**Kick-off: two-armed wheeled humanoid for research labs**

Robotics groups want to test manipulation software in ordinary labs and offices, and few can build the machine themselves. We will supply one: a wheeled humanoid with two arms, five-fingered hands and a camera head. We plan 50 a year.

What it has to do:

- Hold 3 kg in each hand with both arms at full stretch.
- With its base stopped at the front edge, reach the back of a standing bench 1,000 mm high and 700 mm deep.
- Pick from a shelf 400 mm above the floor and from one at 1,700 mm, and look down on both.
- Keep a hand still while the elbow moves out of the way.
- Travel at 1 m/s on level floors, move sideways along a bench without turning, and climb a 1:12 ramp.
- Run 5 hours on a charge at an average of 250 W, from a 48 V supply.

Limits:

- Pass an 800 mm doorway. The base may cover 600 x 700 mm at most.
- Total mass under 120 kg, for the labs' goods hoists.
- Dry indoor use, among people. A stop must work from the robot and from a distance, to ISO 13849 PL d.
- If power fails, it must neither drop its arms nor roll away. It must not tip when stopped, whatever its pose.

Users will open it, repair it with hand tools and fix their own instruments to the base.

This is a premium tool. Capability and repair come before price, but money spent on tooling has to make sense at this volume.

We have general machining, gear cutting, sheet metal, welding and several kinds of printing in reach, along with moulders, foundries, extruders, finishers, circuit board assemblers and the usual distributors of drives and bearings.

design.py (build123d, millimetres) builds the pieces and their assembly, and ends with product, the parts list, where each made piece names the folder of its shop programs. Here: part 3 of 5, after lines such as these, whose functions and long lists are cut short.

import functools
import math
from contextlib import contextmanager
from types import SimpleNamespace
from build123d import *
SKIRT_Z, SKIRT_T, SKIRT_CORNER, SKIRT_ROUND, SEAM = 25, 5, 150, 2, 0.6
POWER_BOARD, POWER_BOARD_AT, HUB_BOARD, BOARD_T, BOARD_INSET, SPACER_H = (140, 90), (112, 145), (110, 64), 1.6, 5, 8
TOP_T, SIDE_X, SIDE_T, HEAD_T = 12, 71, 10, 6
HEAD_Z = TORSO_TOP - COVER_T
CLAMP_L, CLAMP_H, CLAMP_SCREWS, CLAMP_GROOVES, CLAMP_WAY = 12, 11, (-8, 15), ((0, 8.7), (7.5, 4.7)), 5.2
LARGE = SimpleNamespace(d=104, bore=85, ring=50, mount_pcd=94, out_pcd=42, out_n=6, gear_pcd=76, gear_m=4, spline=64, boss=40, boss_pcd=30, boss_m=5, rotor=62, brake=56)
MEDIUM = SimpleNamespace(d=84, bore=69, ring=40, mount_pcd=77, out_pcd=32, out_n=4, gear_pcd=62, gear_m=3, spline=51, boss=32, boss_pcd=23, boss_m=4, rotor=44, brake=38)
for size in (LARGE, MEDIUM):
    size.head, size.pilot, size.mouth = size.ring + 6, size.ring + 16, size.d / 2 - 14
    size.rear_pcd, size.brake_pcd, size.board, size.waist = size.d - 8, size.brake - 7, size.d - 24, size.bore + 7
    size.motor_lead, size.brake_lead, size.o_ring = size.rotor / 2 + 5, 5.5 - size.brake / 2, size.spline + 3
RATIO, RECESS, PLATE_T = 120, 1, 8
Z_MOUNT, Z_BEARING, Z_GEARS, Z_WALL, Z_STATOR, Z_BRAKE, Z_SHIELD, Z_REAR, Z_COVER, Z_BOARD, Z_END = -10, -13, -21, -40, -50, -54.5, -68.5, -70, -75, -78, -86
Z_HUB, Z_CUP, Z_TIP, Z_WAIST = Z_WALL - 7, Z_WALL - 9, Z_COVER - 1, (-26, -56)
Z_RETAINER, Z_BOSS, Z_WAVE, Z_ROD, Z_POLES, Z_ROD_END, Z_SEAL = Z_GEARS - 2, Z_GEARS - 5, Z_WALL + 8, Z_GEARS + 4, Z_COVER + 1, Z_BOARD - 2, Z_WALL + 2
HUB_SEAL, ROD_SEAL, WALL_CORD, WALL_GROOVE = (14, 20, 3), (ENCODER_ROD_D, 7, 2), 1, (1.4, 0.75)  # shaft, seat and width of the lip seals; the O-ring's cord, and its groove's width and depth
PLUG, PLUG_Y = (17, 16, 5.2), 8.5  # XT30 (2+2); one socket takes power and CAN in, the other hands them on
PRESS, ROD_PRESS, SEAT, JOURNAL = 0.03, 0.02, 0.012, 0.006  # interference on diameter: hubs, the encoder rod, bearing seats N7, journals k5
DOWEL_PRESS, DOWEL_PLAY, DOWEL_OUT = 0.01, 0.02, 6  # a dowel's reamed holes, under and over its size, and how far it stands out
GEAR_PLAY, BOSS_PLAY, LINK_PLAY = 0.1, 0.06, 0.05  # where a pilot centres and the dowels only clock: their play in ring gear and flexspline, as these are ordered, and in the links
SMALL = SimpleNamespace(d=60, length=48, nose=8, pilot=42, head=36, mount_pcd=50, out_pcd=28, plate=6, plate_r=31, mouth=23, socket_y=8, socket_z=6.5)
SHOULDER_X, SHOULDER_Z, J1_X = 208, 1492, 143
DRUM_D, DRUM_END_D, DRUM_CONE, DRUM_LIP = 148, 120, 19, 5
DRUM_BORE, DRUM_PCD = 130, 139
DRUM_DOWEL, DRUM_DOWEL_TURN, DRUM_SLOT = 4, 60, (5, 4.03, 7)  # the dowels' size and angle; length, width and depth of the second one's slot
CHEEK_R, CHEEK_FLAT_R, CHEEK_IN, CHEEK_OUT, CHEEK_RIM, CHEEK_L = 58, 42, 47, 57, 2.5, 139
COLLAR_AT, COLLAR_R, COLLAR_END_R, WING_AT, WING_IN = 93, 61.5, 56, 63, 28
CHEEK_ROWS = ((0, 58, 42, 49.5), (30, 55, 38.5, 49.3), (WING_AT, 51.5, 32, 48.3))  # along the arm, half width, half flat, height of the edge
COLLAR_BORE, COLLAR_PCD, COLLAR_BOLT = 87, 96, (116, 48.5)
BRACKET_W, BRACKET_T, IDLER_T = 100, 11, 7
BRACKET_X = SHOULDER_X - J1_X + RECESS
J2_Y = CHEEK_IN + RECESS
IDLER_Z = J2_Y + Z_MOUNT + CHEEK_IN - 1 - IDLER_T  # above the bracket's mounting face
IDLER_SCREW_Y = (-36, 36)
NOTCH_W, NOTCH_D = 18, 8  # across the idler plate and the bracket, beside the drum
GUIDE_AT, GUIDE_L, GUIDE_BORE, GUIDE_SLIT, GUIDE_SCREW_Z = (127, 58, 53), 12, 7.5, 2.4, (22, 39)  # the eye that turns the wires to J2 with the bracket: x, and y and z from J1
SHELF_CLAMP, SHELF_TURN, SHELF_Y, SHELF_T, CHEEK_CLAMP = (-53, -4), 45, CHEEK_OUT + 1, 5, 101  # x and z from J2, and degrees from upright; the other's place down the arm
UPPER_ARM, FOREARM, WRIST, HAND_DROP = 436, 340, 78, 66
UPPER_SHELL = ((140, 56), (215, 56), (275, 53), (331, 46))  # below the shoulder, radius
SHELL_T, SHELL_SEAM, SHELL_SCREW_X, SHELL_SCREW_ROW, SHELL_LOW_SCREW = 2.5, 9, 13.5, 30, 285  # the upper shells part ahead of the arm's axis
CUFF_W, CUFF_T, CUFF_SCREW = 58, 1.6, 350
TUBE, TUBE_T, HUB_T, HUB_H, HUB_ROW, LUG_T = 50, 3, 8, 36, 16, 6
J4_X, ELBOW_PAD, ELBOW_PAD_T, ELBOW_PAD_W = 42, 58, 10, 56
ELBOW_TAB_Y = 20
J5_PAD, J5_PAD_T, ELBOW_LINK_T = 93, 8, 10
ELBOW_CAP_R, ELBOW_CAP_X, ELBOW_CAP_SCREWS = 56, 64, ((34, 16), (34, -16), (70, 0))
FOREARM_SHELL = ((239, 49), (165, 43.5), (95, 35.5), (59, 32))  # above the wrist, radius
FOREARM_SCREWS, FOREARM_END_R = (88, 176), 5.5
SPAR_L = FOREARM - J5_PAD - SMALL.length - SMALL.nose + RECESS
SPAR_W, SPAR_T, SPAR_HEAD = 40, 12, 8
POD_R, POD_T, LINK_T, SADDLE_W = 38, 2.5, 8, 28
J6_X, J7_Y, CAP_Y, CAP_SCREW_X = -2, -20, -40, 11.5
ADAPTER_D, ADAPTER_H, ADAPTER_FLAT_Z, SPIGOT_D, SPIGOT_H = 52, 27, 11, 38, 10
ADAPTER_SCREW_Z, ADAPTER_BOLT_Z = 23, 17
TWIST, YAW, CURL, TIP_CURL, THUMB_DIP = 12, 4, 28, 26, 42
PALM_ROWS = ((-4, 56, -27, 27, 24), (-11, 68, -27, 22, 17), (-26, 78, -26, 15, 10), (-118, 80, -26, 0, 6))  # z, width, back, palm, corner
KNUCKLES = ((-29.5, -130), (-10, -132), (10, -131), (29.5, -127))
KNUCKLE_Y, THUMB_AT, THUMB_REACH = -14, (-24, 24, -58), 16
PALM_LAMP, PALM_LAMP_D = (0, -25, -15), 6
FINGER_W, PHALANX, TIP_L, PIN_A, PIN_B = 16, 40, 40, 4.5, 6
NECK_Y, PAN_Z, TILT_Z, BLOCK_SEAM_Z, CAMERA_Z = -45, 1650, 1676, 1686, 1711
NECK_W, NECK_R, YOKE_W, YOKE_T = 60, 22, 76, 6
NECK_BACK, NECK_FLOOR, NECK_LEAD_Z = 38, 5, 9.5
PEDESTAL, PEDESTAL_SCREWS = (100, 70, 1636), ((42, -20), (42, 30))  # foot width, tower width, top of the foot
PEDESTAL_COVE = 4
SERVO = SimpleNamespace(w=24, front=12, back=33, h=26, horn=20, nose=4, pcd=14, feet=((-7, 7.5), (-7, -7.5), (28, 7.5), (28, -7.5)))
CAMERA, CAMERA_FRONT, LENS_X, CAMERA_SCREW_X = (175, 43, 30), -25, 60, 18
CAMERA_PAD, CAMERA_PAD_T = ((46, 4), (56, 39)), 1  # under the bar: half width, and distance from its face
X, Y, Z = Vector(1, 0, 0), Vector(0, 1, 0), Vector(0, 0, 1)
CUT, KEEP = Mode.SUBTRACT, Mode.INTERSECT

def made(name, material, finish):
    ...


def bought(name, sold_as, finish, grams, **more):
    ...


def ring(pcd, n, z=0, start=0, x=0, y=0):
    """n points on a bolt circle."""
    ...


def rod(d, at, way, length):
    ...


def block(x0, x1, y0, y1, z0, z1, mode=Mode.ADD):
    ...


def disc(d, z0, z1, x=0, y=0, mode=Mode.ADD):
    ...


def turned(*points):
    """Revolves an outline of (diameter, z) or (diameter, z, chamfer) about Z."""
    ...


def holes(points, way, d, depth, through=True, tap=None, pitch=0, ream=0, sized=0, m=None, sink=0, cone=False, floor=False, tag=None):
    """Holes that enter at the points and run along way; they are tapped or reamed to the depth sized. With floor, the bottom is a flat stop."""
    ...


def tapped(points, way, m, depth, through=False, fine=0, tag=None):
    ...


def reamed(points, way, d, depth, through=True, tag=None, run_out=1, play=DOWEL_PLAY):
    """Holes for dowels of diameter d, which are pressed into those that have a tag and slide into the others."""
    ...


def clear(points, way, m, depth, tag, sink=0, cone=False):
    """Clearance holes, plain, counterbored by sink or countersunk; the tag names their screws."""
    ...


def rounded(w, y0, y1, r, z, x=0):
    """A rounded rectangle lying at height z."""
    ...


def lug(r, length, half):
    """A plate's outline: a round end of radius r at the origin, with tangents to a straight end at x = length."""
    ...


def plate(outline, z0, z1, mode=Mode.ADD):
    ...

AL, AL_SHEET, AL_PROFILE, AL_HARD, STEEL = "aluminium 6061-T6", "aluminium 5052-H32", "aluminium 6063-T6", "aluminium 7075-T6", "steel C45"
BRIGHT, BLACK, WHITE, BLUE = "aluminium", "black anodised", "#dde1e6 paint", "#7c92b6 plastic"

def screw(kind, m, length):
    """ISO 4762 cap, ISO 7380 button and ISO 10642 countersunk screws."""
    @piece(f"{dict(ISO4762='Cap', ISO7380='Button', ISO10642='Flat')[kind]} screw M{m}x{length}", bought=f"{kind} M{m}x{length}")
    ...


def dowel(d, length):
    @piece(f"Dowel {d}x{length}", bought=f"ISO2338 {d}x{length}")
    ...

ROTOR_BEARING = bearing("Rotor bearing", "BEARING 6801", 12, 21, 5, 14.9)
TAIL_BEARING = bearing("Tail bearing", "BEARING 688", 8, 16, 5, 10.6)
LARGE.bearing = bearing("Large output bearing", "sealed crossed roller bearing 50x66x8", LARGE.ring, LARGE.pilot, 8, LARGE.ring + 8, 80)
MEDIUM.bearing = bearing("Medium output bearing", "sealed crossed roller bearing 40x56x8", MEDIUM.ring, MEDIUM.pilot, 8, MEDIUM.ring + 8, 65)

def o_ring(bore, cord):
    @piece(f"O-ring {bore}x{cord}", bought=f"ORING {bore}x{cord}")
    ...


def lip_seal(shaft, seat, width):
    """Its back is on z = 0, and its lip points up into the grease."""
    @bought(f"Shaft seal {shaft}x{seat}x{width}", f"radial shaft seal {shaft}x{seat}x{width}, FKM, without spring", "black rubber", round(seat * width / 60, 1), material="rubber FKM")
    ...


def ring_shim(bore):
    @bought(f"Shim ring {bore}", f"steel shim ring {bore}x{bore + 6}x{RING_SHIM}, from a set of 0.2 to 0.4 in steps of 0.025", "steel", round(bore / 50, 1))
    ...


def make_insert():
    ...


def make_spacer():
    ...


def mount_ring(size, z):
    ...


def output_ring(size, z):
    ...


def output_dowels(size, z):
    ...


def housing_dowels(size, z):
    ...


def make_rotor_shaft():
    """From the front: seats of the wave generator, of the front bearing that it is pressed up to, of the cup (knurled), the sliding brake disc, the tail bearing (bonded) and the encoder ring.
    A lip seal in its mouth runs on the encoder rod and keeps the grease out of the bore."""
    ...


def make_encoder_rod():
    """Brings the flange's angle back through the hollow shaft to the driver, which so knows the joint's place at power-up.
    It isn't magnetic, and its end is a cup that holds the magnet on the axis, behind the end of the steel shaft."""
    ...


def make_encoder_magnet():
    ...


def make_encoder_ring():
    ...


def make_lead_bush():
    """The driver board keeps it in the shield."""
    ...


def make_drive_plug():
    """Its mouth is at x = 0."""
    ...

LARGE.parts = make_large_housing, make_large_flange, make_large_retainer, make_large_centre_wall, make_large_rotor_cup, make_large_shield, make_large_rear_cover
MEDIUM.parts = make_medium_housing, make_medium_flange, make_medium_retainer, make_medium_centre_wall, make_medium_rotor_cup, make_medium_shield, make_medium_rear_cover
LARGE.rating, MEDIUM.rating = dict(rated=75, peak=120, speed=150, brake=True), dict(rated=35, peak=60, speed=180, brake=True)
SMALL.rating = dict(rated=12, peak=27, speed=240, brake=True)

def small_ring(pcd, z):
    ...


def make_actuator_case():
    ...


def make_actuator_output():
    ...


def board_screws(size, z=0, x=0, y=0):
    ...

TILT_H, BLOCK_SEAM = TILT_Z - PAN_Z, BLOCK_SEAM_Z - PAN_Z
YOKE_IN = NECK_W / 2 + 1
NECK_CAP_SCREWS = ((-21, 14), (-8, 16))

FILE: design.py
@made("Neck pedestal", "PA12", WHITE)
def make_neck_pedestal():
    foot_w, tower_w, step = PEDESTAL
    with BuildPart() as part:
        add(Solid.extrude(rounded(foot_w, -31, 43, 5, HEAD_Z), (0, 0, step - HEAD_Z)))
        fillet(part.edges().group_by(Axis.Z)[-1], 2.5)
        add(Solid.extrude(rounded(tower_w, -27, 39, 4, step), (0, 0, PAN_Z - 1 - step)))
        for i in (1, -1):
            toe = i * (tower_w / 2 + PEDESTAL_COVE)
            block(0, toe, -23, 35, step, step + PEDESTAL_COVE)
            add(rod(2 * PEDESTAL_COVE, (toe, -23, step + PEDESTAL_COVE), Y, 58), mode=CUT)
        block(3 - tower_w / 2, tower_w / 2 - 3, -24, 36, HEAD_Z, PAN_Z - 3.5, CUT)
        disc(SERVO.horn + 2, HEAD_Z, PAN_Z, mode=CUT)
        holes([(23, 39, step + 5)], -Y, 7, 3)  # the tilt servo's lead
        clear([(i * x, y, step) for i in (1, -1) for x, y in PEDESTAL_SCREWS], -Z, 3, step - HEAD_Z, "foot", sink=9)
    return part.part


@made("Neck block", "PA12", WHITE)
def make_neck_block():
    """Turns on the pan servo and holds the tilt servo, whose horn looks out on the left."""
    half, web = NECK_W / 2, YOKE_IN - SERVO.nose - SERVO.h
    with BuildPart() as part:
        add(Solid.extrude(rounded(NECK_W, -NECK_R, NECK_BACK, 3, 0), (0, 0, BLOCK_SEAM)))
        block(2.7 - half, half - 2.7, 3 - NECK_R, NECK_BACK - 3, NECK_FLOOR, BLOCK_SEAM, CUT)
        block(web - 3, web, 3 - NECK_R, -3.5, 3, BLOCK_SEAM)
        block(web - 3, web, 23, NECK_BACK - 3, 3, BLOCK_SEAM)
        add(rod(10, (2 - half, 0, TILT_H), X, 11))
        for x, y in NECK_CAP_SCREWS:
            disc(9, 3, BLOCK_SEAM, x, y)
        add(rod(SERVO.horn + 1.5, (half - 4, 0, TILT_H), X, 4), mode=CUT)
        block(half - 4, half, -SERVO.horn / 2 - 0.75, SERVO.horn / 2 + 0.75, TILT_H, BLOCK_SEAM, CUT)
        holes([(-half, 0, TILT_H)], X, 3.95, 13)
        holes([(x, y, BLOCK_SEAM) for x, y in NECK_CAP_SCREWS], -Z, 3.95, 7, through=False)
        holes([(15, NECK_BACK, NECK_LEAD_Z)], -Y, 7, 3)  # the servo's lead
        holes([(-half, x, TILT_H + 0.8 * y) for x, y in SERVO.feet], X, 5, 2.7)  # for the driver
        clear([(web - 3, x, TILT_H + y) for x, y in SERVO.feet], X, 2.5, 3, "servo")
        clear(small_ring(SERVO.pcd, NECK_FLOOR), -Z, 2.5, NECK_FLOOR, "horn")
    return part.part


@made("Neck cap", "PA12", WHITE)
def make_neck_cap():
    half = NECK_W / 2 - 2
    with BuildPart() as part:
        add(rod(2 * NECK_R, (-half, 0, TILT_H), X, 2 * half))
        block(-half, half, 0, NECK_BACK, BLOCK_SEAM, BLOCK_SEAM + 6)
        block(-NECK_W, NECK_W, -NECK_W, NECK_W, 0, BLOCK_SEAM, CUT)
        block(0.5, half, -SERVO.front - 0.5, SERVO.back + 0.5, BLOCK_SEAM, TILT_H + SERVO.w / 2 + 0.5, CUT)
        clear([(x, y, TILT_H + NECK_R) for x, y in NECK_CAP_SCREWS], -Z, 3, TILT_H + NECK_R - BLOCK_SEAM, "cap", sink=TILT_H + NECK_R - BLOCK_SEAM - 2)
    return part.part


@made("Neck yoke", "PA12", WHITE)
def make_neck_yoke():
    top, under, half = CAMERA_Z - CAMERA_PAD_T - TILT_Z, CAMERA_Z - YOKE_T - TILT_Z, YOKE_W / 2
    with BuildPart() as part:
        with BuildSketch(Plane.YZ):
            Polygon((CAMERA_FRONT, top), (CAMERA_FRONT, -23), (20, -23), (20, under - 8), (12, under), (12, top), align=None)
            fillet(vertices().group_by(Axis.Y)[0], 20)
        extrude(amount=half, both=True)
        block(-YOKE_IN, YOKE_IN, -NECK_W, NECK_W, -NECK_W, under, CUT)
        holes([(-half, 0, 0)], X, 6.4, half - YOKE_IN)  # turns on a spacer
        clear([(half, y, z) for y, z, _ in small_ring(SERVO.pcd, 0)], -X, 2.5, half - YOKE_IN, "horn", sink=2.5)
        clear([(i * CAMERA_SCREW_X, -5, under) for i in (1, -1)], Z, 3, top - under, "camera", cone=True)
    return part.part


@bought("Camera", "stereo camera ZED 2i, USB 3, 5 V 2 W", "black plastic", 230)
def make_camera():
    w, d, h = CAMERA
    with BuildPart() as part:
        with BuildSketch(Plane.XZ):
            with Locations((0, h / 2)):
                RectangleRounded(w, h, 13)
        extrude(amount=-d)
        fillet(part.edges().group_by(Axis.Y)[-1], 4)
        chamfer(part.edges().group_by(Axis.Y)[0], 1)
        for i in (1, -1):
            add(rod(19, (i * LENS_X, 0, h / 2), Y, 1.5), mode=CUT)
            add(rod(10, (i * LENS_X, 0, h / 2), Y, 3), mode=CUT)
        with BuildSketch():
            Polygon(*CAMERA_PAD, *[(-x, y) for x, y in CAMERA_PAD[::-1]], align=None)
            fillet(vertices(), 4)
        extrude(amount=-CAMERA_PAD_T)
        block(-4.5, 4.5, d - 6, d, h / 2 - 2.5, h / 2 + 2.5, CUT)  # its socket
        tapped([(i * CAMERA_SCREW_X, -5 - CAMERA_FRONT, -CAMERA_PAD_T) for i in (1, -1)], Z, 3, 6)
    return part.part


# ---------------------------------------------------------------- arms
# But for the wrist link and the wire guide, each piece serves both arms.

DRUM_L = J1_X - 2 - SIDE_X - SIDE_T
J1_H = J2_Y + Z_MOUNT  # the J1 axis above the bracket's mounting face
HUB_DROP = CHEEK_L - Z_MOUNT - RECESS  # the upper hub's face below the shoulder
TUBE_L = UPPER_ARM - ELBOW_PAD - HUB_DROP - 2 * HUB_T
J4_FACE = J4_X + Z_MOUNT
J2_TURN = 60  # its sockets look up and toward the torso


def module_holes(s, z, way, turns=(0,)):
    """A joint module's screws and dowels, through a plate from its face at z; turns are the angles at which the module can stand."""
    clear(mount_ring(s, z), way, 4, PLATE_T, "module", sink=4.2)
    reamed([Vector(p).rotate(Axis.Z, turn) for turn in turns for p in housing_dowels(s, z)], way, s.gear_m, PLATE_T, play=LINK_PLAY)


def module_seat(s, z, way, turns=(0,)):
    disc(s.pilot, z, z + way.Z * PLATE_T, mode=CUT)
    module_holes(s, z, way, turns)


@made("Shoulder drum", AL, BRIGHT)
def make_shoulder_drum():
    """One of the side plate's dowels places it. The other stands in a slot that points at the first, and takes the torque on its flanks."""
    length, width, depth = DRUM_SLOT
    inside = DRUM_L - PLATE_T
    with BuildPart() as part:
        turned((DRUM_BORE, 0, 0.5), (DRUM_D, 0), (DRUM_D, DRUM_L - DRUM_CONE), (DRUM_END_D, DRUM_L - DRUM_LIP), (DRUM_END_D, DRUM_L, 0.5), (LARGE.pilot, DRUM_L), (LARGE.pilot, inside, 0.5),
               (LARGE.d + 8, inside), (DRUM_BORE, inside - 10))
        tapped(ring(DRUM_PCD, 6, 0, 30), Z, 5, 12)
        reamed(ring(DRUM_PCD, 1, 0, DRUM_DOWEL_TURN), Z, DRUM_DOWEL, DOWEL_OUT + 2, through=False)
        with BuildSketch():
            with PolarLocations(DRUM_PCD / 2, 1, DRUM_DOWEL_TURN + 180):
                SlotOverall(length, width)
        extrude(amount=depth, mode=CUT)
        module_holes(LARGE, DRUM_L, -Z)
    return part.part


@made("Shoulder bracket", AL, BRIGHT)
def make_shoulder_bracket():
    """Turns on J1 and holds the J2 module, whose axis is z; x points at the torso."""
    inner = BRACKET_X - BRACKET_T
    with BuildPart() as part:
        plate(lug(LARGE.d / 2, BRACKET_X, BRACKET_W / 2), -PLATE_T, IDLER_Z)
        block(-LARGE.d, inner, -LARGE.d, LARGE.d, 0, IDLER_Z, CUT)
        block(inner, BRACKET_X, -NOTCH_W / 2, NOTCH_W / 2, IDLER_Z - NOTCH_D, IDLER_Z, CUT)
        module_seat(LARGE, -PLATE_T, Z, (J2_TURN, -J2_TURN))
        add(rod(LARGE.head, (BRACKET_X, 0, J1_H), -X, RECESS), mode=CUT)
        clear([(inner, u, J1_H + v) for u, v, _ in output_ring(LARGE, 0)], X, 5, BRACKET_T - RECESS, "output", cone=True)
        reamed([(inner, u, J1_H + v) for u, v, _ in output_dowels(LARGE, 0)], X, LARGE.boss_m, BRACKET_T - RECESS, play=LINK_PLAY)
        tapped([(BRACKET_X - BRACKET_T / 2, y, IDLER_Z) for y in IDLER_SCREW_Y], -Z, 4, 9)
        tapped([(BRACKET_X - BRACKET_T / 2, j * z, -PLATE_T) for j in (1, -1) for z in GUIDE_SCREW_Z], Z, 3, 10)  # for the wire guide of either arm
    return part.part


@made("Harness clamp", "PA12", "white plastic")
def make_harness_clamp():
    """Squeezes a power cable with the hand's cable on top of it, and beside them a second power cable, against a flat face"""
    with BuildPart() as part:
        plate(rounded(CLAMP_SCREWS[1] - CLAMP_SCREWS[0] + 8, -CLAMP_L / 2, CLAMP_L / 2, 3, 0, sum(CLAMP_SCREWS) / 2), 0, CLAMP_H)
        with BuildSketch(Plane.XZ):
            for x, depth in CLAMP_GROOVES:
                with Locations((x, 0)):
                    SlotOverall(2 * depth, CLAMP_WAY, rotation=90)
        extrude(amount=CLAMP_L, both=True, mode=CUT)
        clear([(x, 0, CLAMP_H) for x in CLAMP_SCREWS], -Z, 3, CLAMP_H, "clamp")
    return part.part


def shelf(i):
    """Where the harness clamp stands on the wire guide."""
    return Plane((i * (BRACKET_X + SHELF_CLAMP[0]), SHELF_Y + SHELF_T, SHELF_CLAMP[1]), x_dir=(i * X).rotate(Axis.Y, i * SHELF_TURN), z_dir=Y)


def wire_guide(i):
    """Screwed to the back of the bracket. Its eye holds the wires to J2 over the drum and outside all that the bracket sweeps; they are laid in through its slit one by one,
    with their plugs on. Its shelf reaches over the rear cheek and carries the arm's harness. The origin is where J1 meets the bracket's face."""
    x, y, z = GUIDE_AT[0] - (SHOULDER_X - BRACKET_X), *GUIDE_AT[1:]
    back, wall, end, foot = J1_H + PLATE_T, 4, BRACKET_T - 1.5, GUIDE_SCREW_Z[0] - 4
    with BuildPart() as part:
        block(0, i * end, back, SHELF_Y, foot, z - 5)
        block(i * (x + GUIDE_L / 2), i * end, y - wall, y + wall, z - 10, z - 5)
        add(rod(GUIDE_BORE + 4.5, (i * x, y, z), i * X, GUIDE_L))
        add(rod(GUIDE_BORE, (i * x, y, z), i * X, GUIDE_L), mode=CUT)
        fillet([e for e in part.edges().filter_by(GeomType.CIRCLE) if e.radius < GUIDE_BORE / 2 + 0.1], 1.2)
        block(i * x, i * (x + GUIDE_L), y - GUIDE_SLIT / 2, y + GUIDE_SLIT / 2, z, z + GUIDE_BORE, CUT)
        block(0, i * 6, back, SHELF_Y + SHELF_T, 2 * SHELF_CLAMP[1], foot)
        with BuildSketch(shelf(i)):
            with Locations((sum(CLAMP_SCREWS) / 2, 0)):
                RectangleRounded(CLAMP_SCREWS[1] - CLAMP_SCREWS[0] + 9, CLAMP_L, 3)
        extrude(amount=-SHELF_T)
        holes([shelf(i).from_local_coords((u, 0, 0)) for u in CLAMP_SCREWS], -Y, 3.95, SHELF_T)  # for inserts
        clear([(i * BRACKET_T / 2, SHELF_Y, height) for height in GUIDE_SCREW_Z], -Y, 3, SHELF_Y - back, "guide")
    return part.part


@made("Left wire guide", "PA12", "white plastic")
def make_left_wire_guide():
    return wire_guide(1)


@made("Right wire guide", "PA12", "white plastic")
def make_right_wire_guide():
    return wire_guide(-1)


@made("Idler plate", AL, BRIGHT)
def make_idler_plate():
    with BuildPart() as part:
        with BuildSketch():
            add(lug(24, BRACKET_X - 30, BRACKET_W / 2))
            with Locations((BRACKET_X - 15, 0)):
                Rectangle(30, BRACKET_W)
            with Locations((BRACKET_X, 0)):
                RectangleRounded(2 * BRACKET_T + 8, NOTCH_W, 5.5, mode=CUT)
        extrude(amount=IDLER_T)
        disc(23, 0, IDLER_T, mode=CUT)
        disc(26 - SEAT, IDLER_T - 5, IDLER_T, mode=CUT)
        clear([(BRACKET_X - BRACKET_T / 2, y, IDLER_T) for y in IDLER_SCREW_Y], -Z, 4, IDLER_T, "bracket", cone=True)
    return part.part


def cheek_section(x, half, flat, edge, crown):
    """Across the teardrop: a flat face between two arcs, each through the point crown."""
    side = lambda j: [(x, j * half, edge), (x, j * crown[0], crown[1]), (x, j * flat, CHEEK_OUT)]
    return Wire([Edge.make_line((x, -half, 0), (x, half, 0)), Edge.make_line((x, half, 0), side(1)[0]), Edge.make_three_point_arc(*side(1)), Edge.make_line(side(1)[2], side(-1)[2]),
                 Edge.make_three_point_arc(*side(-1)[::-1]), Edge.make_line(side(-1)[0], (x, -half, 0))])


@functools.cache
def cheek():
    """Half of the teardrop housing: a bevelled disc about J2 (z) that flows along x into half of a conical collar."""
    waist, relief = BRACKET_W / 2, 6
    start = COLLAR_AT - relief
    on_cone = lambda y: math.sqrt(COLLAR_R**2 - y**2)
    rows = [(x, half, flat, edge, ((half + flat) / 2, (edge + CHEEK_OUT) / 2 + 0.3 + x / 60)) for x, half, flat, edge in CHEEK_ROWS]
    rows.append((start, waist, on_cone(CHEEK_OUT), on_cone(waist), (38, on_cone(38))))
    crown = rows[0][4]
    with BuildPart() as part:
        add(Solid.make_loft([cheek_section(*row) for row in rows]))
        with BuildSketch(Plane.YZ):
            with BuildLine():
                Polyline((CHEEK_FLAT_R, CHEEK_OUT), (0, CHEEK_OUT), (0, CHEEK_IN), (CHEEK_R, CHEEK_IN), (CHEEK_R, CHEEK_IN + CHEEK_RIM))
                ThreePointArc((CHEEK_R, CHEEK_IN + CHEEK_RIM), crown, (CHEEK_FLAT_R, CHEEK_OUT))
            make_face()
        revolve(axis=Axis.Z, revolution_arc=180)
        with BuildPart():
            add(Solid.make_cone(COLLAR_R, COLLAR_END_R, CHEEK_L - start, Plane((start, 0, 0), x_dir=-Z, z_dir=X)))
            block(start, CHEEK_L, -COLLAR_R, COLLAR_R, 0, CHEEK_OUT, KEEP)
            for j in (1, -1):
                add(Solid.extrude(rounded(40, *sorted((j * waist, j * 2 * waist)), relief, 0, COLLAR_AT - 20), (0, 0, CHEEK_OUT)), mode=CUT)
        block(-1, WING_AT, -COLLAR_R, COLLAR_R, 0, CHEEK_IN, CUT)
        block(-1, COLLAR_AT, -2 * COLLAR_R, 2 * COLLAR_R, 0, WING_IN, CUT)
        add(rod(COLLAR_BORE, (WING_AT, 0, 0), X, CHEEK_L), mode=CUT)
    return part.part


def collar_holes():
    """A cheek's half of the twist plate's screws and dowels"""
    tapped([(CHEEK_L, y, z) for y, z, _ in ring(COLLAR_PCD, 6, start=30) if z > 0], -X, 4, 10)
    reamed([(CHEEK_L, y, z) for y, z, _ in ring(COLLAR_PCD, 2, start=60) if z > 0], -X, 4, 10, through=False, run_out=0)


@made("Front cheek", AL, BRIGHT)
def make_front_cheek():
    with BuildPart() as part:
        add(cheek())
        disc(19.5, CHEEK_IN, CHEEK_IN - 1)
        disc(17 + JOURNAL, CHEEK_IN, CHEEK_IN - 6)  # runs in the idler bearing
        tapped([(COLLAR_BOLT[0], j * COLLAR_BOLT[1], 0) for j in (1, -1)], Z, 4, 12)
        collar_holes()
    return part.part


@made("Rear cheek", AL, BRIGHT)
def make_rear_cheek():
    with BuildPart() as part:
        add(cheek())
        disc(LARGE.head, CHEEK_IN, CHEEK_IN + RECESS, mode=CUT)
        clear(ring(LARGE.out_pcd, LARGE.out_n, CHEEK_OUT), -Z, 5, CHEEK_OUT - CHEEK_IN - RECESS, "output", sink=5)
        reamed(ring(LARGE.out_pcd, 2, CHEEK_OUT, 90), -Z, LARGE.boss_m, CHEEK_OUT - CHEEK_IN - RECESS, play=LINK_PLAY)
        clear([(COLLAR_BOLT[0], j * COLLAR_BOLT[1], CHEEK_OUT) for j in (1, -1)], -Z, 4, CHEEK_OUT, "collar", sink=CHEEK_OUT - 27)
        tapped([(CHEEK_CLAMP, j * y, CHEEK_OUT) for j in (1, -1) for y in CLAMP_SCREWS], -Z, 3, 7)  # for the harness clamp of either arm
        collar_holes()
    return part.part


@made("Twist plate", AL, BRIGHT)
def make_twist_plate():
    """Closes the collar from below and carries the J3 module"""
    with BuildPart() as part:
        turned((MEDIUM.pilot, 0, 0.5), (COLLAR_PCD + 9, 0), (COLLAR_PCD + 9, PLATE_T, 0.5), (MEDIUM.pilot, PLATE_T))
        module_holes(MEDIUM, PLATE_T, -Z)
        clear(ring(COLLAR_PCD, 6, PLATE_T, 30), -Z, 4, PLATE_T, "collar")
        reamed(ring(COLLAR_PCD, 2, 0, 60), Z, 4, PLATE_T, tag="dowel")
    return part.part


@made("Arm hub", AL, BRIGHT)
def make_arm_hub():
    """Bolts to a flange; its two lugs fit inside the arm's tube"""
    half = TUBE / 2 - TUBE_T - 0.1
    with BuildPart() as part:
        add(Solid.extrude(rounded(ELBOW_PAD_W, -ELBOW_PAD_W / 2, ELBOW_PAD_W / 2, 8, 0), (0, 0, HUB_T)))
        for i in (1, -1):
            add(Solid.extrude(rounded(LUG_T, -half, half, 2, HUB_T, i * (half - LUG_T / 2)), (0, 0, HUB_H - HUB_T)))
            tapped([(i * half, j * SHELL_SCREW_X, z) for j in (1, 0, -1) for z in (HUB_ROW, SHELL_SCREW_ROW)], -i * X, 4, LUG_T, through=True)
        disc(MEDIUM.head, 0, RECESS, mode=CUT)
        clear(output_ring(MEDIUM, HUB_T), -Z, 5, HUB_T - RECESS, "output")
        reamed(ring(MEDIUM.out_pcd, 2, HUB_T, 90), -Z, MEDIUM.boss_m, HUB_T - RECESS, play=LINK_PLAY)
    return part.part


@made("Arm tube", AL_PROFILE, BRIGHT)
def make_arm_tube():
    with BuildPart() as part:
        with BuildSketch():
            Rectangle(TUBE, TUBE)
            Rectangle(TUBE - 2 * TUBE_T, TUBE - 2 * TUBE_T, mode=CUT)
        extrude(amount=TUBE_L)
        for i in (1, -1):
            row = lambda z: [(i * TUBE / 2, j * SHELL_SCREW_X, z) for j in (1, -1)]
            middle = [(i * TUBE / 2, 0, z - HUB_T) for z in (HUB_ROW, SHELL_SCREW_ROW)]
            clear(row(HUB_ROW - HUB_T) + middle, -i * X, 4, TUBE_T, "upper")  # these carry the arm; the shells' screws bear on plastic
            clear(row(SHELL_SCREW_ROW - HUB_T), -i * X, 4, TUBE_T, "shell")
            clear(row(TUBE_L + HUB_T - HUB_ROW) + row(TUBE_L + HUB_T - SHELL_SCREW_ROW), -i * X, 4, TUBE_T, "lower")
            tapped([(i * TUBE / 2, 0, SHELL_LOW_SCREW - HUB_DROP - HUB_T)], -i * X, 3, TUBE_T, through=True)
            tapped([(0, i * TUBE / 2, CUFF_SCREW - HUB_DROP - HUB_T)], -i * Y, 3, TUBE_T, through=True)
    return part.part


def shell(rows, arc=180):
    """So many degrees of a round shell, about the side +x, through rows of z and radius."""
    outside, inside = ([(r - inset, z) for z, r in rows] for inset in (0, SHELL_T))
    with BuildSketch(Plane.XZ, mode=Mode.PRIVATE) as wall:
        with BuildLine():
            Spline(*outside)
            Spline(*inside)
            Line(outside[0], inside[0])
            Line(outside[-1], inside[-1])
        make_face()
    revolve(Rot(0, 0, -arc / 2) * wall.sketch, Axis.Z, arc)


def upper_shell(seam):
    shell([(-drop, r) for drop, r in UPPER_SHELL], 220)
    top, low = [(j * SHELL_SCREW_X, -HUB_DROP - SHELL_SCREW_ROW) for j in (1, -1)], (0, -SHELL_LOW_SCREW)
    for (y, z), reach in ((top[0], 53), (top[1], 53), (low, 50.5)):
        add(rod(12, (TUBE / 2, y, z), X, reach - TUBE / 2 - 0.5))
    clear([(60, y, z) for y, z in top], -X, 4, 60 - TUBE / 2, "top", sink=54 - TUBE / 2)
    clear([(60, *low)], -X, 3, 60 - TUBE / 2, "low", sink=55 - TUBE / 2)
    block(-60, seam + SEAM / 4, -60, 60, -UPPER_ARM, 0, CUT)

@made("Upper shell front", "PA12", WHITE)
def make_upper_shell_front():
    with BuildPart() as part:
        upper_shell(SHELL_SEAM)
        split(bisect_by=Plane((22, 0, -UPPER_SHELL[-1][0]), z_dir=(35, 0, -28)), keep=Keep.BOTTOM)  # room for the folded forearm
    return part.part


@made("Upper shell back", "PA12", WHITE)
def make_upper_shell_back():
    with BuildPart() as part:
        upper_shell(-SHELL_SEAM)
        holes([(60, 0, -215)], -X, 18, 12)  # the harness goes in
    return part.part


@made("Elbow cuff", "PA12", WHITE)
def make_elbow_cuff():
    """Half of the square cover between the upper shells and the elbow, on the side +x. The tube's lowest screws show through it."""
    top, foot, half = -UPPER_SHELL[-1][0] - SEAM, ELBOW_PAD + HUB_T - UPPER_ARM + SEAM, CUFF_W / 2
    with BuildPart() as part:
        plate(rounded(CUFF_W, -half, half, 3, 0), foot, top)
        block(-half, SEAM / 4, -half, half, foot, top, CUT)
        block(0, TUBE / 2, -TUBE / 2 - 0.15, TUBE / 2 + 0.15, foot, top, CUT)
        block(0, TUBE / 2, CUFF_T - half, half - CUFF_T, foot, top - 8, CUT)
        holes([(SHELL_SCREW_X, -half, ELBOW_PAD + HUB_ROW - UPPER_ARM)], Y, 8, CUFF_W)
        clear([(half, 0, -CUFF_SCREW)], -X, 3, half - TUBE / 2, "cuff", cone=True)
    return part.part


@made("Elbow mount", AL, BRIGHT)
def make_elbow_mount():
    """Ends the upper arm and holds the J4 module. z points outward along J4, x up the arm."""
    half, under = ELBOW_PAD_W / 2, ELBOW_PAD - ELBOW_PAD_T
    with BuildPart() as part:
        with BuildSketch(Plane.XY.offset(J4_FACE)):
            add(lug(MEDIUM.d / 2 + 2, under, half))
        extrude(amount=PLATE_T)
        block(under, ELBOW_PAD, -half, half, -half, J4_FACE + PLATE_T)
        add(rod(MEDIUM.head - 0.04, (ELBOW_PAD, 0, 0), X, RECESS))
        module_seat(MEDIUM, J4_FACE + PLATE_T, -Z)
        tapped([(ELBOW_PAD + RECESS, u, v) for u, v, _ in output_ring(MEDIUM, 0)], -X, 5, ELBOW_PAD_T + RECESS, through=True)
        reamed([(ELBOW_PAD + RECESS, v, u) for u, v, _ in output_dowels(MEDIUM, 0)], -X, MEDIUM.boss_m, ELBOW_PAD_T + RECESS, tag="dowel")
        tapped([(ELBOW_PAD - ELBOW_PAD_T / 2, j * ELBOW_TAB_Y, -half) for j in (1, -1)], Z, 3, 8)
    return part.part


@made("Elbow cover", "PA12", WHITE)
def make_elbow_cover():
    r, end, under, half = MEDIUM.d / 2 + 2, J4_X + Z_END - 1, ELBOW_PAD - ELBOW_PAD_T - 0.5, ELBOW_PAD_W / 2
    with BuildPart() as part:
        plate(lug(r + SHELL_T, under, half + 4), end - SHELL_T, J4_FACE - 0.5)
        chamfer(part.edges().group_by(Axis.Z)[0], 1.5)
        plate(lug(r, under + 1, half + 1), end, J4_FACE, CUT)
        for j in (1, -1):
            block(under - 4, ELBOW_PAD, j * (ELBOW_TAB_Y - 5.5), j * (ELBOW_TAB_Y + 10), end - 0.5, -half)
        clear([(ELBOW_PAD - ELBOW_PAD_T / 2, j * ELBOW_TAB_Y, end - 0.5) for j in (1, -1)], Z, 3, 0.5 - end - half, "tab", sink=11.5)
    return part.part


@made("Elbow link", AL, BRIGHT)
def make_elbow_link():
    """Turns on J4 and carries the J5 actuator. z points outward, x down the forearm."""
    inner, outer, half = J4_X - RECESS, J4_X - RECESS + ELBOW_LINK_T, SMALL.plate_r
    with BuildPart() as part:
        with BuildSketch(Plane.XY.offset(inner)):
            Circle(half)
            Rectangle(J5_PAD, 2 * half, align=(Align.MIN, Align.CENTER))
            with Locations((46, 0)):
                RectangleRounded(26, 18, 7, mode=CUT)
        extrude(amount=ELBOW_LINK_T)
        block(J5_PAD - J5_PAD_T, J5_PAD, -half, half, -half, inner)
        disc(MEDIUM.head, inner, J4_X, mode=CUT)
        clear(output_ring(MEDIUM, outer), -Z, 5, outer - J4_X, "output", sink=5)
        reamed(output_dowels(MEDIUM, outer), -Z, MEDIUM.boss_m, outer - J4_X, play=LINK_PLAY)
        tapped([(x, y, outer) for x, y in ELBOW_CAP_SCREWS], -Z, 3, ELBOW_LINK_T, through=True)
        clear([(J5_PAD - J5_PAD_T, u, v) for u, v, _ in small_ring(SMALL.mount_pcd, 0)], X, 3, J5_PAD_T, "actuator", cone=True)
    return part.part


@made("Elbow cap", "PA12", WHITE)
def make_elbow_cap():
    inner, outer, length = J4_X - RECESS, J4_X - RECESS + ELBOW_LINK_T, J5_PAD + 6
    rows = ((inner, 0), (outer + 2, 1), (ELBOW_CAP_X, 8))
    with BuildPart() as part:
        for inset, mode in ((0, Mode.ADD), (SHELL_T, CUT)):
            add(Solid.make_loft([Pos(0, 0, min(z, ELBOW_CAP_X - inset)) * lug(ELBOW_CAP_R - less - inset, length - less / 2 - inset, 37 - less - inset).outer_wire() for z, less in rows], ruled=True), mode=mode)
        for x, y in ELBOW_CAP_SCREWS:
            disc(10, outer, ELBOW_CAP_X - 1, x, y)
        clear([(x, y, ELBOW_CAP_X) for x, y in ELBOW_CAP_SCREWS], -Z, 3, ELBOW_CAP_X - outer, "cap", sink=ELBOW_CAP_X - outer - 5)
    return part.part


def actuator_seat(face, way, at=Plane.XY):
    """The pilot bore and screws of a small actuator, through a plate from its outer face."""
    centre = at.origin + at.z_dir * face
    add(rod(SMALL.pilot, centre, way, SMALL.plate), mode=CUT)
    clear([at.from_local_coords(p) for p in small_ring(SMALL.mount_pcd, face)], way, 3, SMALL.plate, "actuator", cone=True)


@made("Forearm spar", AL, BRIGHT)
def make_forearm_spar():
    """Turns on J5 and holds the J6 actuator. The origin is on J6, z points outward, x up the arm."""
    half, under = SPAR_W / 2, SPAR_L - SPAR_HEAD
    with BuildPart() as part:
        with BuildSketch(Plane.XY.offset(-half)) as outline:
            Circle(SMALL.plate_r)
            Rectangle(SPAR_L, SPAR_W, align=(Align.MIN, Align.CENTER))
            fillet([v for v in outline.vertices() if 0 < v.X < SMALL.plate_r and abs(v.Y) > 1], 12)
            with Locations((128, 0)):
                SlotOverall(70, 18, mode=CUT)
        extrude(amount=SPAR_W)
        block(-SPAR_W, under, -SPAR_W, SPAR_W, SPAR_T / 2, half, CUT)
        block(-SPAR_W, under, -SPAR_W, SPAR_W, -SPAR_T / 2, -half, CUT)
        block(-SPAR_W, 42, -SPAR_W, SPAR_W, 0, -half, CUT)
        actuator_seat(0, Z)
        add(rod(SMALL.head, (SPAR_L, 0, 0), -X, RECESS), mode=CUT)
        clear([(under, u, v) for u, v, _ in small_ring(SMALL.out_pcd, 0)], X, 4, SPAR_HEAD - RECESS, "output")
        for j in (1, -1):
            tapped([(x, j * half, 0) for x in FOREARM_SCREWS], -j * Y, 4, 8)
    return part.part


@made("Forearm shell", "PA12", WHITE)
def make_forearm_shell():
    rim, r = FOREARM_SHELL[-1]
    with BuildPart() as part:
        with BuildSketch(Plane.XZ) as bowl:
            for inset, mode in ((0, Mode.ADD), (SHELL_T, CUT)):
                with Locations((0, rim + 10 - FOREARM_END_R)):
                    RectangleRounded(2 * (r - inset), 2 * (10 - inset), FOREARM_END_R - inset, mode=mode)
            with Locations((0, rim)):
                Rectangle(r, FOREARM_END_R, align=(Align.MIN, Align.MAX), mode=KEEP)
        revolve(Rot(0, 0, -90) * bowl.sketch, Axis.Z, 180)
        shell(FOREARM_SHELL)
        block(-r - 1, SEAM / 4, -60, 60, 0, FOREARM, CUT)
        block(0, SPAR_W / 2 + 0.5, -SPAR_T / 2 - 0.5, SPAR_T / 2 + 0.5, 0, rim, CUT)
        for j in (1, -1):
            disc(14, 0, rim, 0, j * 18, CUT)  # leads to the wrist
        for z, reach in zip(FOREARM_SCREWS, (33, 42.5)):
            add(rod(13, (SPAR_W / 2, 0, z), X, reach - SPAR_W / 2))
            clear([(50, 0, z)], -X, 4, 50 - SPAR_W / 2, "spar", sink=44 - SPAR_W / 2)
    return part.part


def wrist_link(i):
    """Turns on J6, which is its x axis, and holds the J7 actuator below; i is the side of the robot."""
    face, r = J7_Y + 2, SMALL.head / 2 + 3
    under = SMALL.plate_r - WRIST
    with BuildPart() as part:
        with BuildSketch(Plane.YZ.offset(i * (J6_X + RECESS))):
            Circle(r)
            Polygon((face, under), (r, under), (r, 0), (-r, 0), (-r, -12), (face, -24), align=None)
        extrude(amount=-i * LINK_T)
        block(-SADDLE_W / 2, SADDLE_W / 2, face, r, under, POD_R - WRIST)
        fillet([e for e in part.edges().filter_by(Axis.Y) if abs(e.center().Z - POD_R + WRIST) < 0.01 and abs(e.center().X) < SADDLE_W / 2 - 1], 4)
        with BuildSketch(Plane.XZ.offset(-face)) as plate_outline:
            with Locations((0, -WRIST)):
                Circle(SMALL.plate_r)
                Rectangle(SADDLE_W, POD_R, align=(Align.CENTER, Align.MIN))
            fillet([v for v in plate_outline.vertices() if abs(abs(v.X) - SADDLE_W / 2) < 0.01 and v.Y < under], 5)
        extrude(amount=-SMALL.plate)
        add(rod(SMALL.head, (i * J6_X, 0, 0), i * X, RECESS), mode=CUT)
        clear([(i * (J6_X + RECESS - LINK_T), u, v) for u, v, _ in small_ring(SMALL.out_pcd, 0)], i * X, 4, LINK_T - RECESS, "output")
        actuator_seat(-face, Y, Plane((0, 0, -WRIST), x_dir=X, z_dir=-Y))
    return part.part


@made("Left wrist link", AL, BRIGHT)
def make_left_wrist_link():
    return wrist_link(1)


@made("Right wrist link", AL, BRIGHT)
def make_right_wrist_link():
    return wrist_link(-1)


def pod(mouth):
    """A cup over a small actuator, in the actuator's coordinates."""
    rear = -SMALL.nose - SMALL.length
    turned((0, rear - 4), (2 * POD_R - 4, rear - 4, 2), (2 * POD_R - 4, rear), (2 * POD_R, rear), (2 * POD_R, mouth), (2 * (POD_R - POD_T), mouth), (2 * (POD_R - POD_T), rear + 2, 1),
           (SMALL.d + 1, rear + 2), (SMALL.d + 1, rear), (0, rear))
    clear(small_ring(SMALL.mount_pcd, rear - 4), Z, 3, 4, "pod", cone=True)
    return rear


@made("Pitch pod", "PA12", WHITE)
def make_pitch_pod():
    with BuildPart() as part:
        rear = pod(-SMALL.nose - 0.5)
        block(POD_R - 8, POD_R, -15, 15, rear + 2, rear + 20, CUT)  # over the sockets
    return part.part


@made("Yaw pod", "PA12", WHITE)
def make_yaw_pod():
    with BuildPart() as part:
        rear = pod(-2)
        block(POD_R - 12, POD_R, -SADDLE_W / 2 - 1, SADDLE_W / 2 + 1, rear + 2, 0, CUT)  # for the wrist link and the leads
    return part.part


@made("Hand plate", AL, BRIGHT)
def make_hand_plate():
    """Turns on J7, which is z; x points at the hand."""
    face = LINK_T - RECESS
    with BuildPart() as part:
        plate(lug(SMALL.head / 2 + 4, HAND_DROP - ADAPTER_FLAT_Z, 17.5), -RECESS, face)
        disc(SMALL.head, -RECESS, 0, mode=CUT)
        clear(small_ring(SMALL.out_pcd, face), -Z, 4, face, "output", cone=True)
        tapped([(0, j * CAP_SCREW_X, face) for j in (1, -1)], -Z, 3, face, through=True)
        clear([(HAND_DROP - ADAPTER_SCREW_Z, j * CAP_SCREW_X, face) for j in (1, -1)], -Z, 4, LINK_T, "adapter")
        clear([(HAND_DROP - ADAPTER_BOLT_Z, 0, face)], -Z, 5, LINK_T, "adapter", cone=True)
    return part.part


@made("Wrist cap", "PA12", WHITE)
def make_wrist_cap():
    face, top = LINK_T - RECESS, J7_Y - CAP_Y
    with BuildPart() as part:
        turned((0, top), (2 * POD_R, top, 5), (2 * POD_R, -RECESS), (2 * (POD_R - POD_T), -RECESS), (2 * (POD_R - POD_T), top - POD_T, 3.5), (0, top - POD_T))
        block(POD_R - 6, POD_R, -21, 21, -RECESS, top, CUT)
        block(20, POD_R, -21, 21, -RECESS, face + 0.5, CUT)
        for j in (1, -1):
            disc(9, face, top - 1, 0, j * CAP_SCREW_X)
        clear([(0, j * CAP_SCREW_X, top) for j in (1, -1)], -Z, 3, top - face, "cap", sink=3.5)
    return part.part


def spigot_screws(r, z):
    return [(Vector(x, y, z), -Vector(x, y, 0).normalized()) for x, y, _ in ring(2 * r, 3)]


@made("Hand adapter", AL, BRIGHT)
def make_hand_adapter():
    """Takes the hand's wrist spigot from below; x points at the hand plate."""
    flat = -J7_Y - RECESS
    with BuildPart() as part:
        turned((SPIGOT_D, 0, 0.5), (ADAPTER_D, 0), (ADAPTER_D, ADAPTER_H, 0.5), (14, ADAPTER_H), (14, SPIGOT_H + 0.5), (SPIGOT_D, SPIGOT_H + 0.5))
        block(flat, ADAPTER_D, -ADAPTER_D, ADAPTER_D, ADAPTER_FLAT_Z, ADAPTER_H, CUT)
        tapped([(flat, j * CAP_SCREW_X, ADAPTER_SCREW_Z) for j in (1, -1)], -X, 4, 10)
        tapped([(flat, 0, ADAPTER_BOLT_Z)], -X, 5, flat - 6, through=True)
        for at, way in spigot_screws(ADAPTER_D / 2, SPIGOT_H / 2):
            clear([at], way, 3, (ADAPTER_D - SPIGOT_D) / 2 + 0.5, "hand", cone=True)
    return part.part


# ---------------------------------------------------------------- hands, bought complete

HAND = "five-finger linkage hand RH56 with six linear screw actuators, 24 V 2 A, RS485 with Modbus RTU"
LINK_L = math.hypot(PHALANX, PIN_A + PIN_B)


def finger_frame(at, curl):
    """x runs along the finger, y along its knuckle pin, z out of its back."""
    c = math.radians(curl)
    return Plane(at, x_dir=(0, math.sin(c), -math.cos(c)), z_dir=(0, -math.cos(c), -math.sin(c))).location


@functools.cache
def knuckle(link_pin):
    """A slotted lug with the pins of a phalanx and of its link."""
    with BuildPart() as part:
        add(rod(15, (0, -3.5, 0), Y, 7))
        add(rod(3, (0, -FINGER_W / 2, 0), Y, FINGER_W))
        block(-9, 9, -1.1, 1.1, -9, 9, CUT)
        add(rod(2, (link_pin[0], -2, link_pin[1]), Y, 4))
    return part.part


def palm(i):
    x, y, z = i * THUMB_AT[0], *THUMB_AT[1:]
    with BuildPart() as part:
        turned((0, SPIGOT_H), (SPIGOT_D - 0.05, SPIGOT_H, 0.5), (SPIGOT_D - 0.05, 0), (60, 0, 1), (60, PALM_ROWS[0][0]), (0, PALM_ROWS[0][0]))
        add(Solid.make_loft([rounded(w, back, front, r, z).outer_wire() for z, w, back, front, r in PALM_ROWS], ruled=True))
        for kx, kz in KNUCKLES:
            add(finger_frame((i * kx, KNUCKLE_Y, kz), CURL) * knuckle((0, -PIN_A)))
            for side in (1, -1):
                block(i * kx + side * 1.1, i * kx + side * 3.5, KNUCKLE_Y - 4, KNUCKLE_Y + 4, kz + 5, PALM_ROWS[-1][0] + 1)
        for z0, z1 in ((z + 8.1, z + 14), (z - 8.1, z - 14)):
            disc(12, z0, z1, x, y)
            block(x - 6, x + 6, 0, y, z0, z1)
        disc(5, z - 9, z + 9, x, y)
        for at, way in spigot_screws(SPIGOT_D / 2, SPIGOT_H / 2):
            tapped([at.rotate(Axis.Z, -90)], way.rotate(Axis.Z, -90), 3, 7)
        add(rod(PALM_LAMP_D, PALM_LAMP, -Y, 3), mode=CUT)
    return part.part


@bought("Left palm", HAND, "black plastic", 390)
def make_left_palm():
    return palm(1)


@bought("Right palm", HAND, "black plastic", 390)
def make_right_palm():
    return palm(-1)


@bought("Hand lens", HAND, "#b4c4bc plastic", 0.1)
def make_hand_lens():
    """Covers the hand's status light."""
    with BuildPart() as part:
        turned((0, 0), (PALM_LAMP_D, 0), (PALM_LAMP_D, 2.5, 1), (0, 2.5))
    return part.part


@bought("Hand back", HAND, "white plastic", 25)
def make_hand_back():
    outline = ((35, -27), (39, -62), (41.5, -106), (33, -121), (12, -124))
    back = PALM_ROWS[-1][2]
    with BuildPart() as part:
        for inset, y in ((0, back), (0, back - 4), (5, back - 9)):
            half = [(x - inset, z - inset * (k == 0) + inset * 0.6 * (k > 2)) for k, (x, z) in enumerate(outline)]
            with BuildSketch(Plane.XZ.offset(-y)) as section:
                Polygon(*half, *[(-x, z) for x, z in half[::-1]], align=None)
                fillet(section.vertices(), 6)
        loft(ruled=True)
    return part.part


@bought("Phalanx", HAND, "white plastic", 7)
def make_phalanx():
    half = FINGER_W / 2
    with BuildPart() as part:
        with BuildSketch(Plane.XZ):
            with Locations((PHALANX / 2, 0)):
                SlotCenterToCenter(PHALANX, FINGER_W)
        extrude(amount=half, both=True)
        chamfer(part.edges().filter_by(lambda e: abs(abs(e.center().Y) - half) < 0.01), 2.5)
        block(-half, PHALANX + half, -3.6, 3.6, -half, 6, CUT)
        for x in (0, PHALANX):
            block(x - 9, x + 9, -3.6, 3.6, 0, half, CUT)
        holes([(x, -half, 0) for x in (0, PHALANX)], Y, 3.06, FINGER_W)
    return part.part


def tip_section(x, w, top, bottom):
    with BuildSketch(Plane.YZ.offset(x), mode=Mode.PRIVATE) as section:
        with Locations((0, (top + bottom) / 2)):
            RectangleRounded(w, top - bottom, 0.38 * min(w, top - bottom))
    return section.sketch.face().outer_wire()


@bought("Fingertip", HAND, "white plastic", 6)
def make_fingertip():
    tilt = math.radians(TIP_CURL)
    with BuildPart() as part:
        add(knuckle((-PIN_B * math.sin(tilt), PIN_B * math.cos(tilt))))
        for side in (1, -1):
            block(5, 10, side * 1.1, side * 3.5, -3, 5)
        add(Solid.make_loft([tip_section(*row) for row in ((9, 15.5, 8, -4), (24, 15, 7, -4), (TIP_L - 6, 12.5, 5, -4), (TIP_L - 3, 8, 2, -4))], ruled=True))
    return part.part


@bought("Finger pad", HAND, "black rubber", 2)
def make_finger_pad():
    with BuildPart() as part:
        add(Solid.make_loft([tip_section(*row) for row in ((14, 12, -1, -7), (26, 14, 0, -8), (TIP_L - 2, 13, 2.5, -7), (TIP_L + 2, 8, 0.5, -4.5))], ruled=True))
        add(make_fingertip(), mode=CUT)
    return part.part


@bought("Finger link", HAND, "steel", 1.5)
def make_finger_link():
    with BuildPart() as part:
        with BuildSketch(Plane.XZ):
            Rectangle(LINK_L, 2.4, align=(Align.MIN, Align.CENTER))
            with Locations((0, 0), (LINK_L, 0)):
                Circle(2)
                Circle(1.03, mode=CUT)
        extrude(amount=1, both=True)
    return part.part


@bought("Thumb base", HAND, "white plastic", 14)
def make_thumb_base():
    with BuildPart() as part:
        disc(14, -8, 8)
        add(finger_frame((0, THUMB_REACH, 0), 90 - THUMB_DIP) * knuckle((0, -PIN_A)))
        for side in (1, -1):
            block(side * 1.1, side * 3.5, 0, THUMB_REACH - 4, -4, 4)
        disc(5.06, -8, 8, mode=CUT)
    return part.part


# ---------------------------------------------------------------- putting it together

PLACES, BODIES, JOINS, JOINTS, COUPLES, LOOPS, DRIVES, TOOLS, ROLLING, CABLES, ORDER = {}, {"base": []}, [], [], [], [], [], [], [], [], []
benches = [ORDER]
HOME = Location()


def numbers(vector):
    return [round(v, 4) + 0 for v in Vector(vector)]


def spot(place, point=(0, 0, 0)):
    return (place * Pos(Vector(point))).position


def heading(place, way):
    return spot(place, way) - place.position


def frame(origin, z, x):
    return Plane(origin, x_dir=x, z_dir=z).location


def copy(make, place, body):
    make()
    PLACES.setdefault(make.title, []).append(place)
    name = f"{make.title}-{len(PLACES[make.title])}"
    BODIES.setdefault(body, []).append(name)
    return SimpleNamespace(name=name, make=make, place=place, body=body)


def step(names, way, travel):
    route = {"path": way} if isinstance(way, list) else {"from": numbers(way), "travel": travel}
    benches[-1].append({"put": names, **route} if any("put" in s for s in benches[-1]) else {"put": names})


def put(make, place, body, way=Z, travel=120):
    """One copy, which comes from the side way of its own coordinates."""
    return unit([(make, place, body)], way, travel)[0]


def unit(parts, way=Z, travel=120):
    """The parts of a bought unit, which go in together."""
    copies = [copy(*part) for part in parts]
    step([c.name for c in copies], heading(copies[0].place, way), travel)
    return copies


@contextmanager
def aside(name, way, travel=0):
    """What is built on a bench of its own, and then put in as a whole."""
    benches.append([])
    yield
    ORDER.append({"group": name, "steps": benches.pop()})
    step([f"@{name}"], way, travel)


def fasten(on, tag, length, kind="ISO4762", only=slice(None), travel=0):
    """A screw in each hole of a copy that has this tag."""
    ways, screws = {}, []
    for hole in [h for h in on.make.holes if h.tag == tag][only]:
        place = on.place * Plane(hole.at + hole.way * hole.sink, z_dir=-hole.way).location
        screws.append(copy(screw("ISO10642" if hole.cone else kind, hole.m, length), place, on.body))
        ways.setdefault(tuple(numbers(heading(place, Z))), []).append((screws[-1].name, hole.sink))
    for way, group in ways.items():
        step([name for name, _ in group], way, travel or length + min(group[0][1], 30) + 3)
    return screws


def join(a, b, how):
    JOINS.append([a.name, b.name, how])


def pin(on, tag, length, out=DOWEL_OUT):
    """A dowel pressed into each hole of a copy that has this tag, until it stands out so far."""
    ways = {}
    for hole in [h for h in on.make.holes if h.tag == tag]:
        ways.setdefault(tuple(hole.way), []).append((dowel(hole.m, length), on.place * Plane(hole.at - hole.way * out, z_dir=hole.way).location, on.body))
    for parts in ways.values():
        for pressed in unit(parts, -Z, length + 10):
            join(pressed, on, "press")


def hinge(name, on, moves, at, axis, span=None):
    JOINTS.append({"name": name, "type": "hinge", "on": on, "moves": moves, "at": numbers(at), "axis": numbers(axis), **({"range": span} if span else {})})


def drive(name, fixed, moving, rating):
    DRIVES.append({"joint": name, "by": [fixed.name, moving.name], **rating})


def ball_bearing(rings, place, turning, seat, way):
    inner, outer = unit([(rings[0], place, turning), (rings[1], place, seat.body)], way)
    join(outer, seat, "press")
    return inner


def inserts(places, into, travel=120):
    for insert in unit([(make_insert, place, into.body) for place in places], travel=travel):
        join(insert, into, "press")  # knurled and melted in


def joint_module(s, name, place, out, on, moves, axis, span):
    """A geared joint from its parts. The housing stands at place, the output at out."""
    make_housing, make_flange, make_retainer, make_wall, make_cup, make_shield, make_cover = s.parts
    rotor = f"{name} rotor"
    case = put(make_housing, place, on)
    pin(case, "dowel", 24)
    put(ring_shim(s.head + 4), place * Pos(0, 0, Z_BEARING), on, -Z)
    inner, outer = unit([(s.bearing[0], place * Pos(0, 0, Z_GEARS), moves), (s.bearing[1], place * Pos(0, 0, Z_GEARS), on)], -Z)
    put(ring_shim(s.ring), out * Pos(0, 0, Z_BEARING), moves)
    output = put(make_flange, out, moves)
    pin(output, "output dowel", 16)
    pin(output, "boss dowel", 16, Z_GEARS - Z_BOSS)
    put(make_retainer, out, moves, -Z)
    _, flexspline = unit([(s.gears[0], place, on), (s.gears[1], out, moves)], -Z)
    fasten(flexspline, "boss", 4 * s.boss_m - 4)
    encoder_rod = put(make_encoder_rod, out, moves, -Z)
    magnet = put(make_encoder_magnet, out * Pos(0, 0, Z_ROD_END), moves, -Z)
    with aside(rotor, heading(place, -Z), 100):  # each press fit is made in view, against a shoulder
        wall = put(make_wall, place, on)
        front = ball_bearing(ROTOR_BEARING, place * Pos(0, 0, Z_HUB), rotor, wall, -Z)
        hub_seal = put(lip_seal(*HUB_SEAL), place * Pos(0, 0, Z_SEAL - HUB_SEAL[2]), on)
        put(o_ring(s.o_ring, WALL_CORD), place * Pos(0, 0, Z_WALL - WALL_GROOVE[1] / 2), on)
        shaft = put(make_rotor_shaft, place, rotor, -Z)
        rod_seal = put(lip_seal(*ROD_SEAL), place * Pos(0, 0, Z_WAVE - ROD_SEAL[2]), rotor)
        wave = put(s.gears[2], place, rotor)
        cup = put(make_cup, place, rotor, -Z)
        magnets = put(s.magnets, place, rotor, -Z)
    fasten(wall, "gear", 30)
    stator = put(s.stator, place, on, -Z)
    with aside(f"{name} shield", heading(place, -Z), 60):
        end = put(make_shield, place, on)
        tail = ball_bearing(TAIL_BEARING, place * Pos(0, 0, Z_SHIELD - 5), rotor, end, Z)
        unit([(s.brakes[0], place, on), (s.brakes[1], place, rotor)])
        fasten(end, "brake", 8)
    poles = put(make_encoder_ring, place * Pos(0, 0, Z_POLES), rotor, -Z)
    unit([(make_lead_bush, place * Pos(0, y, Z_COVER), on) for y in (s.motor_lead, s.brake_lead)], -Z, 20)
    driver = put(s.driver, place, on, -Z)
    plugs = unit([(make_drive_plug, place * Pos(s.mouth, j * PLUG_Y, Z_BOARD - BOARD_T), on) for j in (1, -1)], -Z)
    fasten(driver, "board", 10)
    fasten(put(make_cover, place, on, -Z), "cover", 20)
    for a, b, how in ((outer, case, "press"), (inner, output, "press"), (encoder_rod, output, "press"), (hub_seal, wall, "press"), (rod_seal, shaft, "press"),
                      (stator, case, "glue"), (magnets, cup, "glue"), (poles, shaft, "glue"), (magnet, encoder_rod, "glue"),
                      (tail, shaft, "glue"),  # it slides on with medium-strength anaerobic retaining compound in its bore, so no press loads the rotor's bearings
                      *((plug, driver, "solder") for plug in plugs), *((part, shaft, "press") for part in (cup, wave, front))):
        join(a, b, how)
    for d, y, start in ((4, s.motor_lead, Z_STATOR - 17), (2, s.brake_lead, Z_SHIELD)):
        cable(d, DARK, [(on, spot(place, (0, y, z))) for z in (start, Z_BOARD)])
    hinge(name, on, moves, place.position, axis, span)
    hinge(rotor, on, rotor, place.position, axis)
    COUPLES.append({"follows": rotor, "drive": name, "ratio": -RATIO, "between": [wave.name, flexspline.name], "unit": True})
    drive(name, stator, magnets, s.rating)


def actuator(name, place, out, on, moves, axis, span, way=-Z):
    case, output = unit([(make_actuator_case, place, on), (make_actuator_output, out, moves)], way)
    hinge(name, on, moves, place.position, axis, span)
    return case, output


def board(make, size, place, body):
    unit([(make_spacer, place * Pos(*p), body) for p in board_screws(size)])
    pcb = put(make, place * Pos(0, 0, SPACER_H), body)
    fasten(pcb, "board", 16)
    return pcb


def harness_clamp(place, body):
    fasten(put(make_harness_clamp, place, body, travel=30), "clamp", 16, "ISO7380")
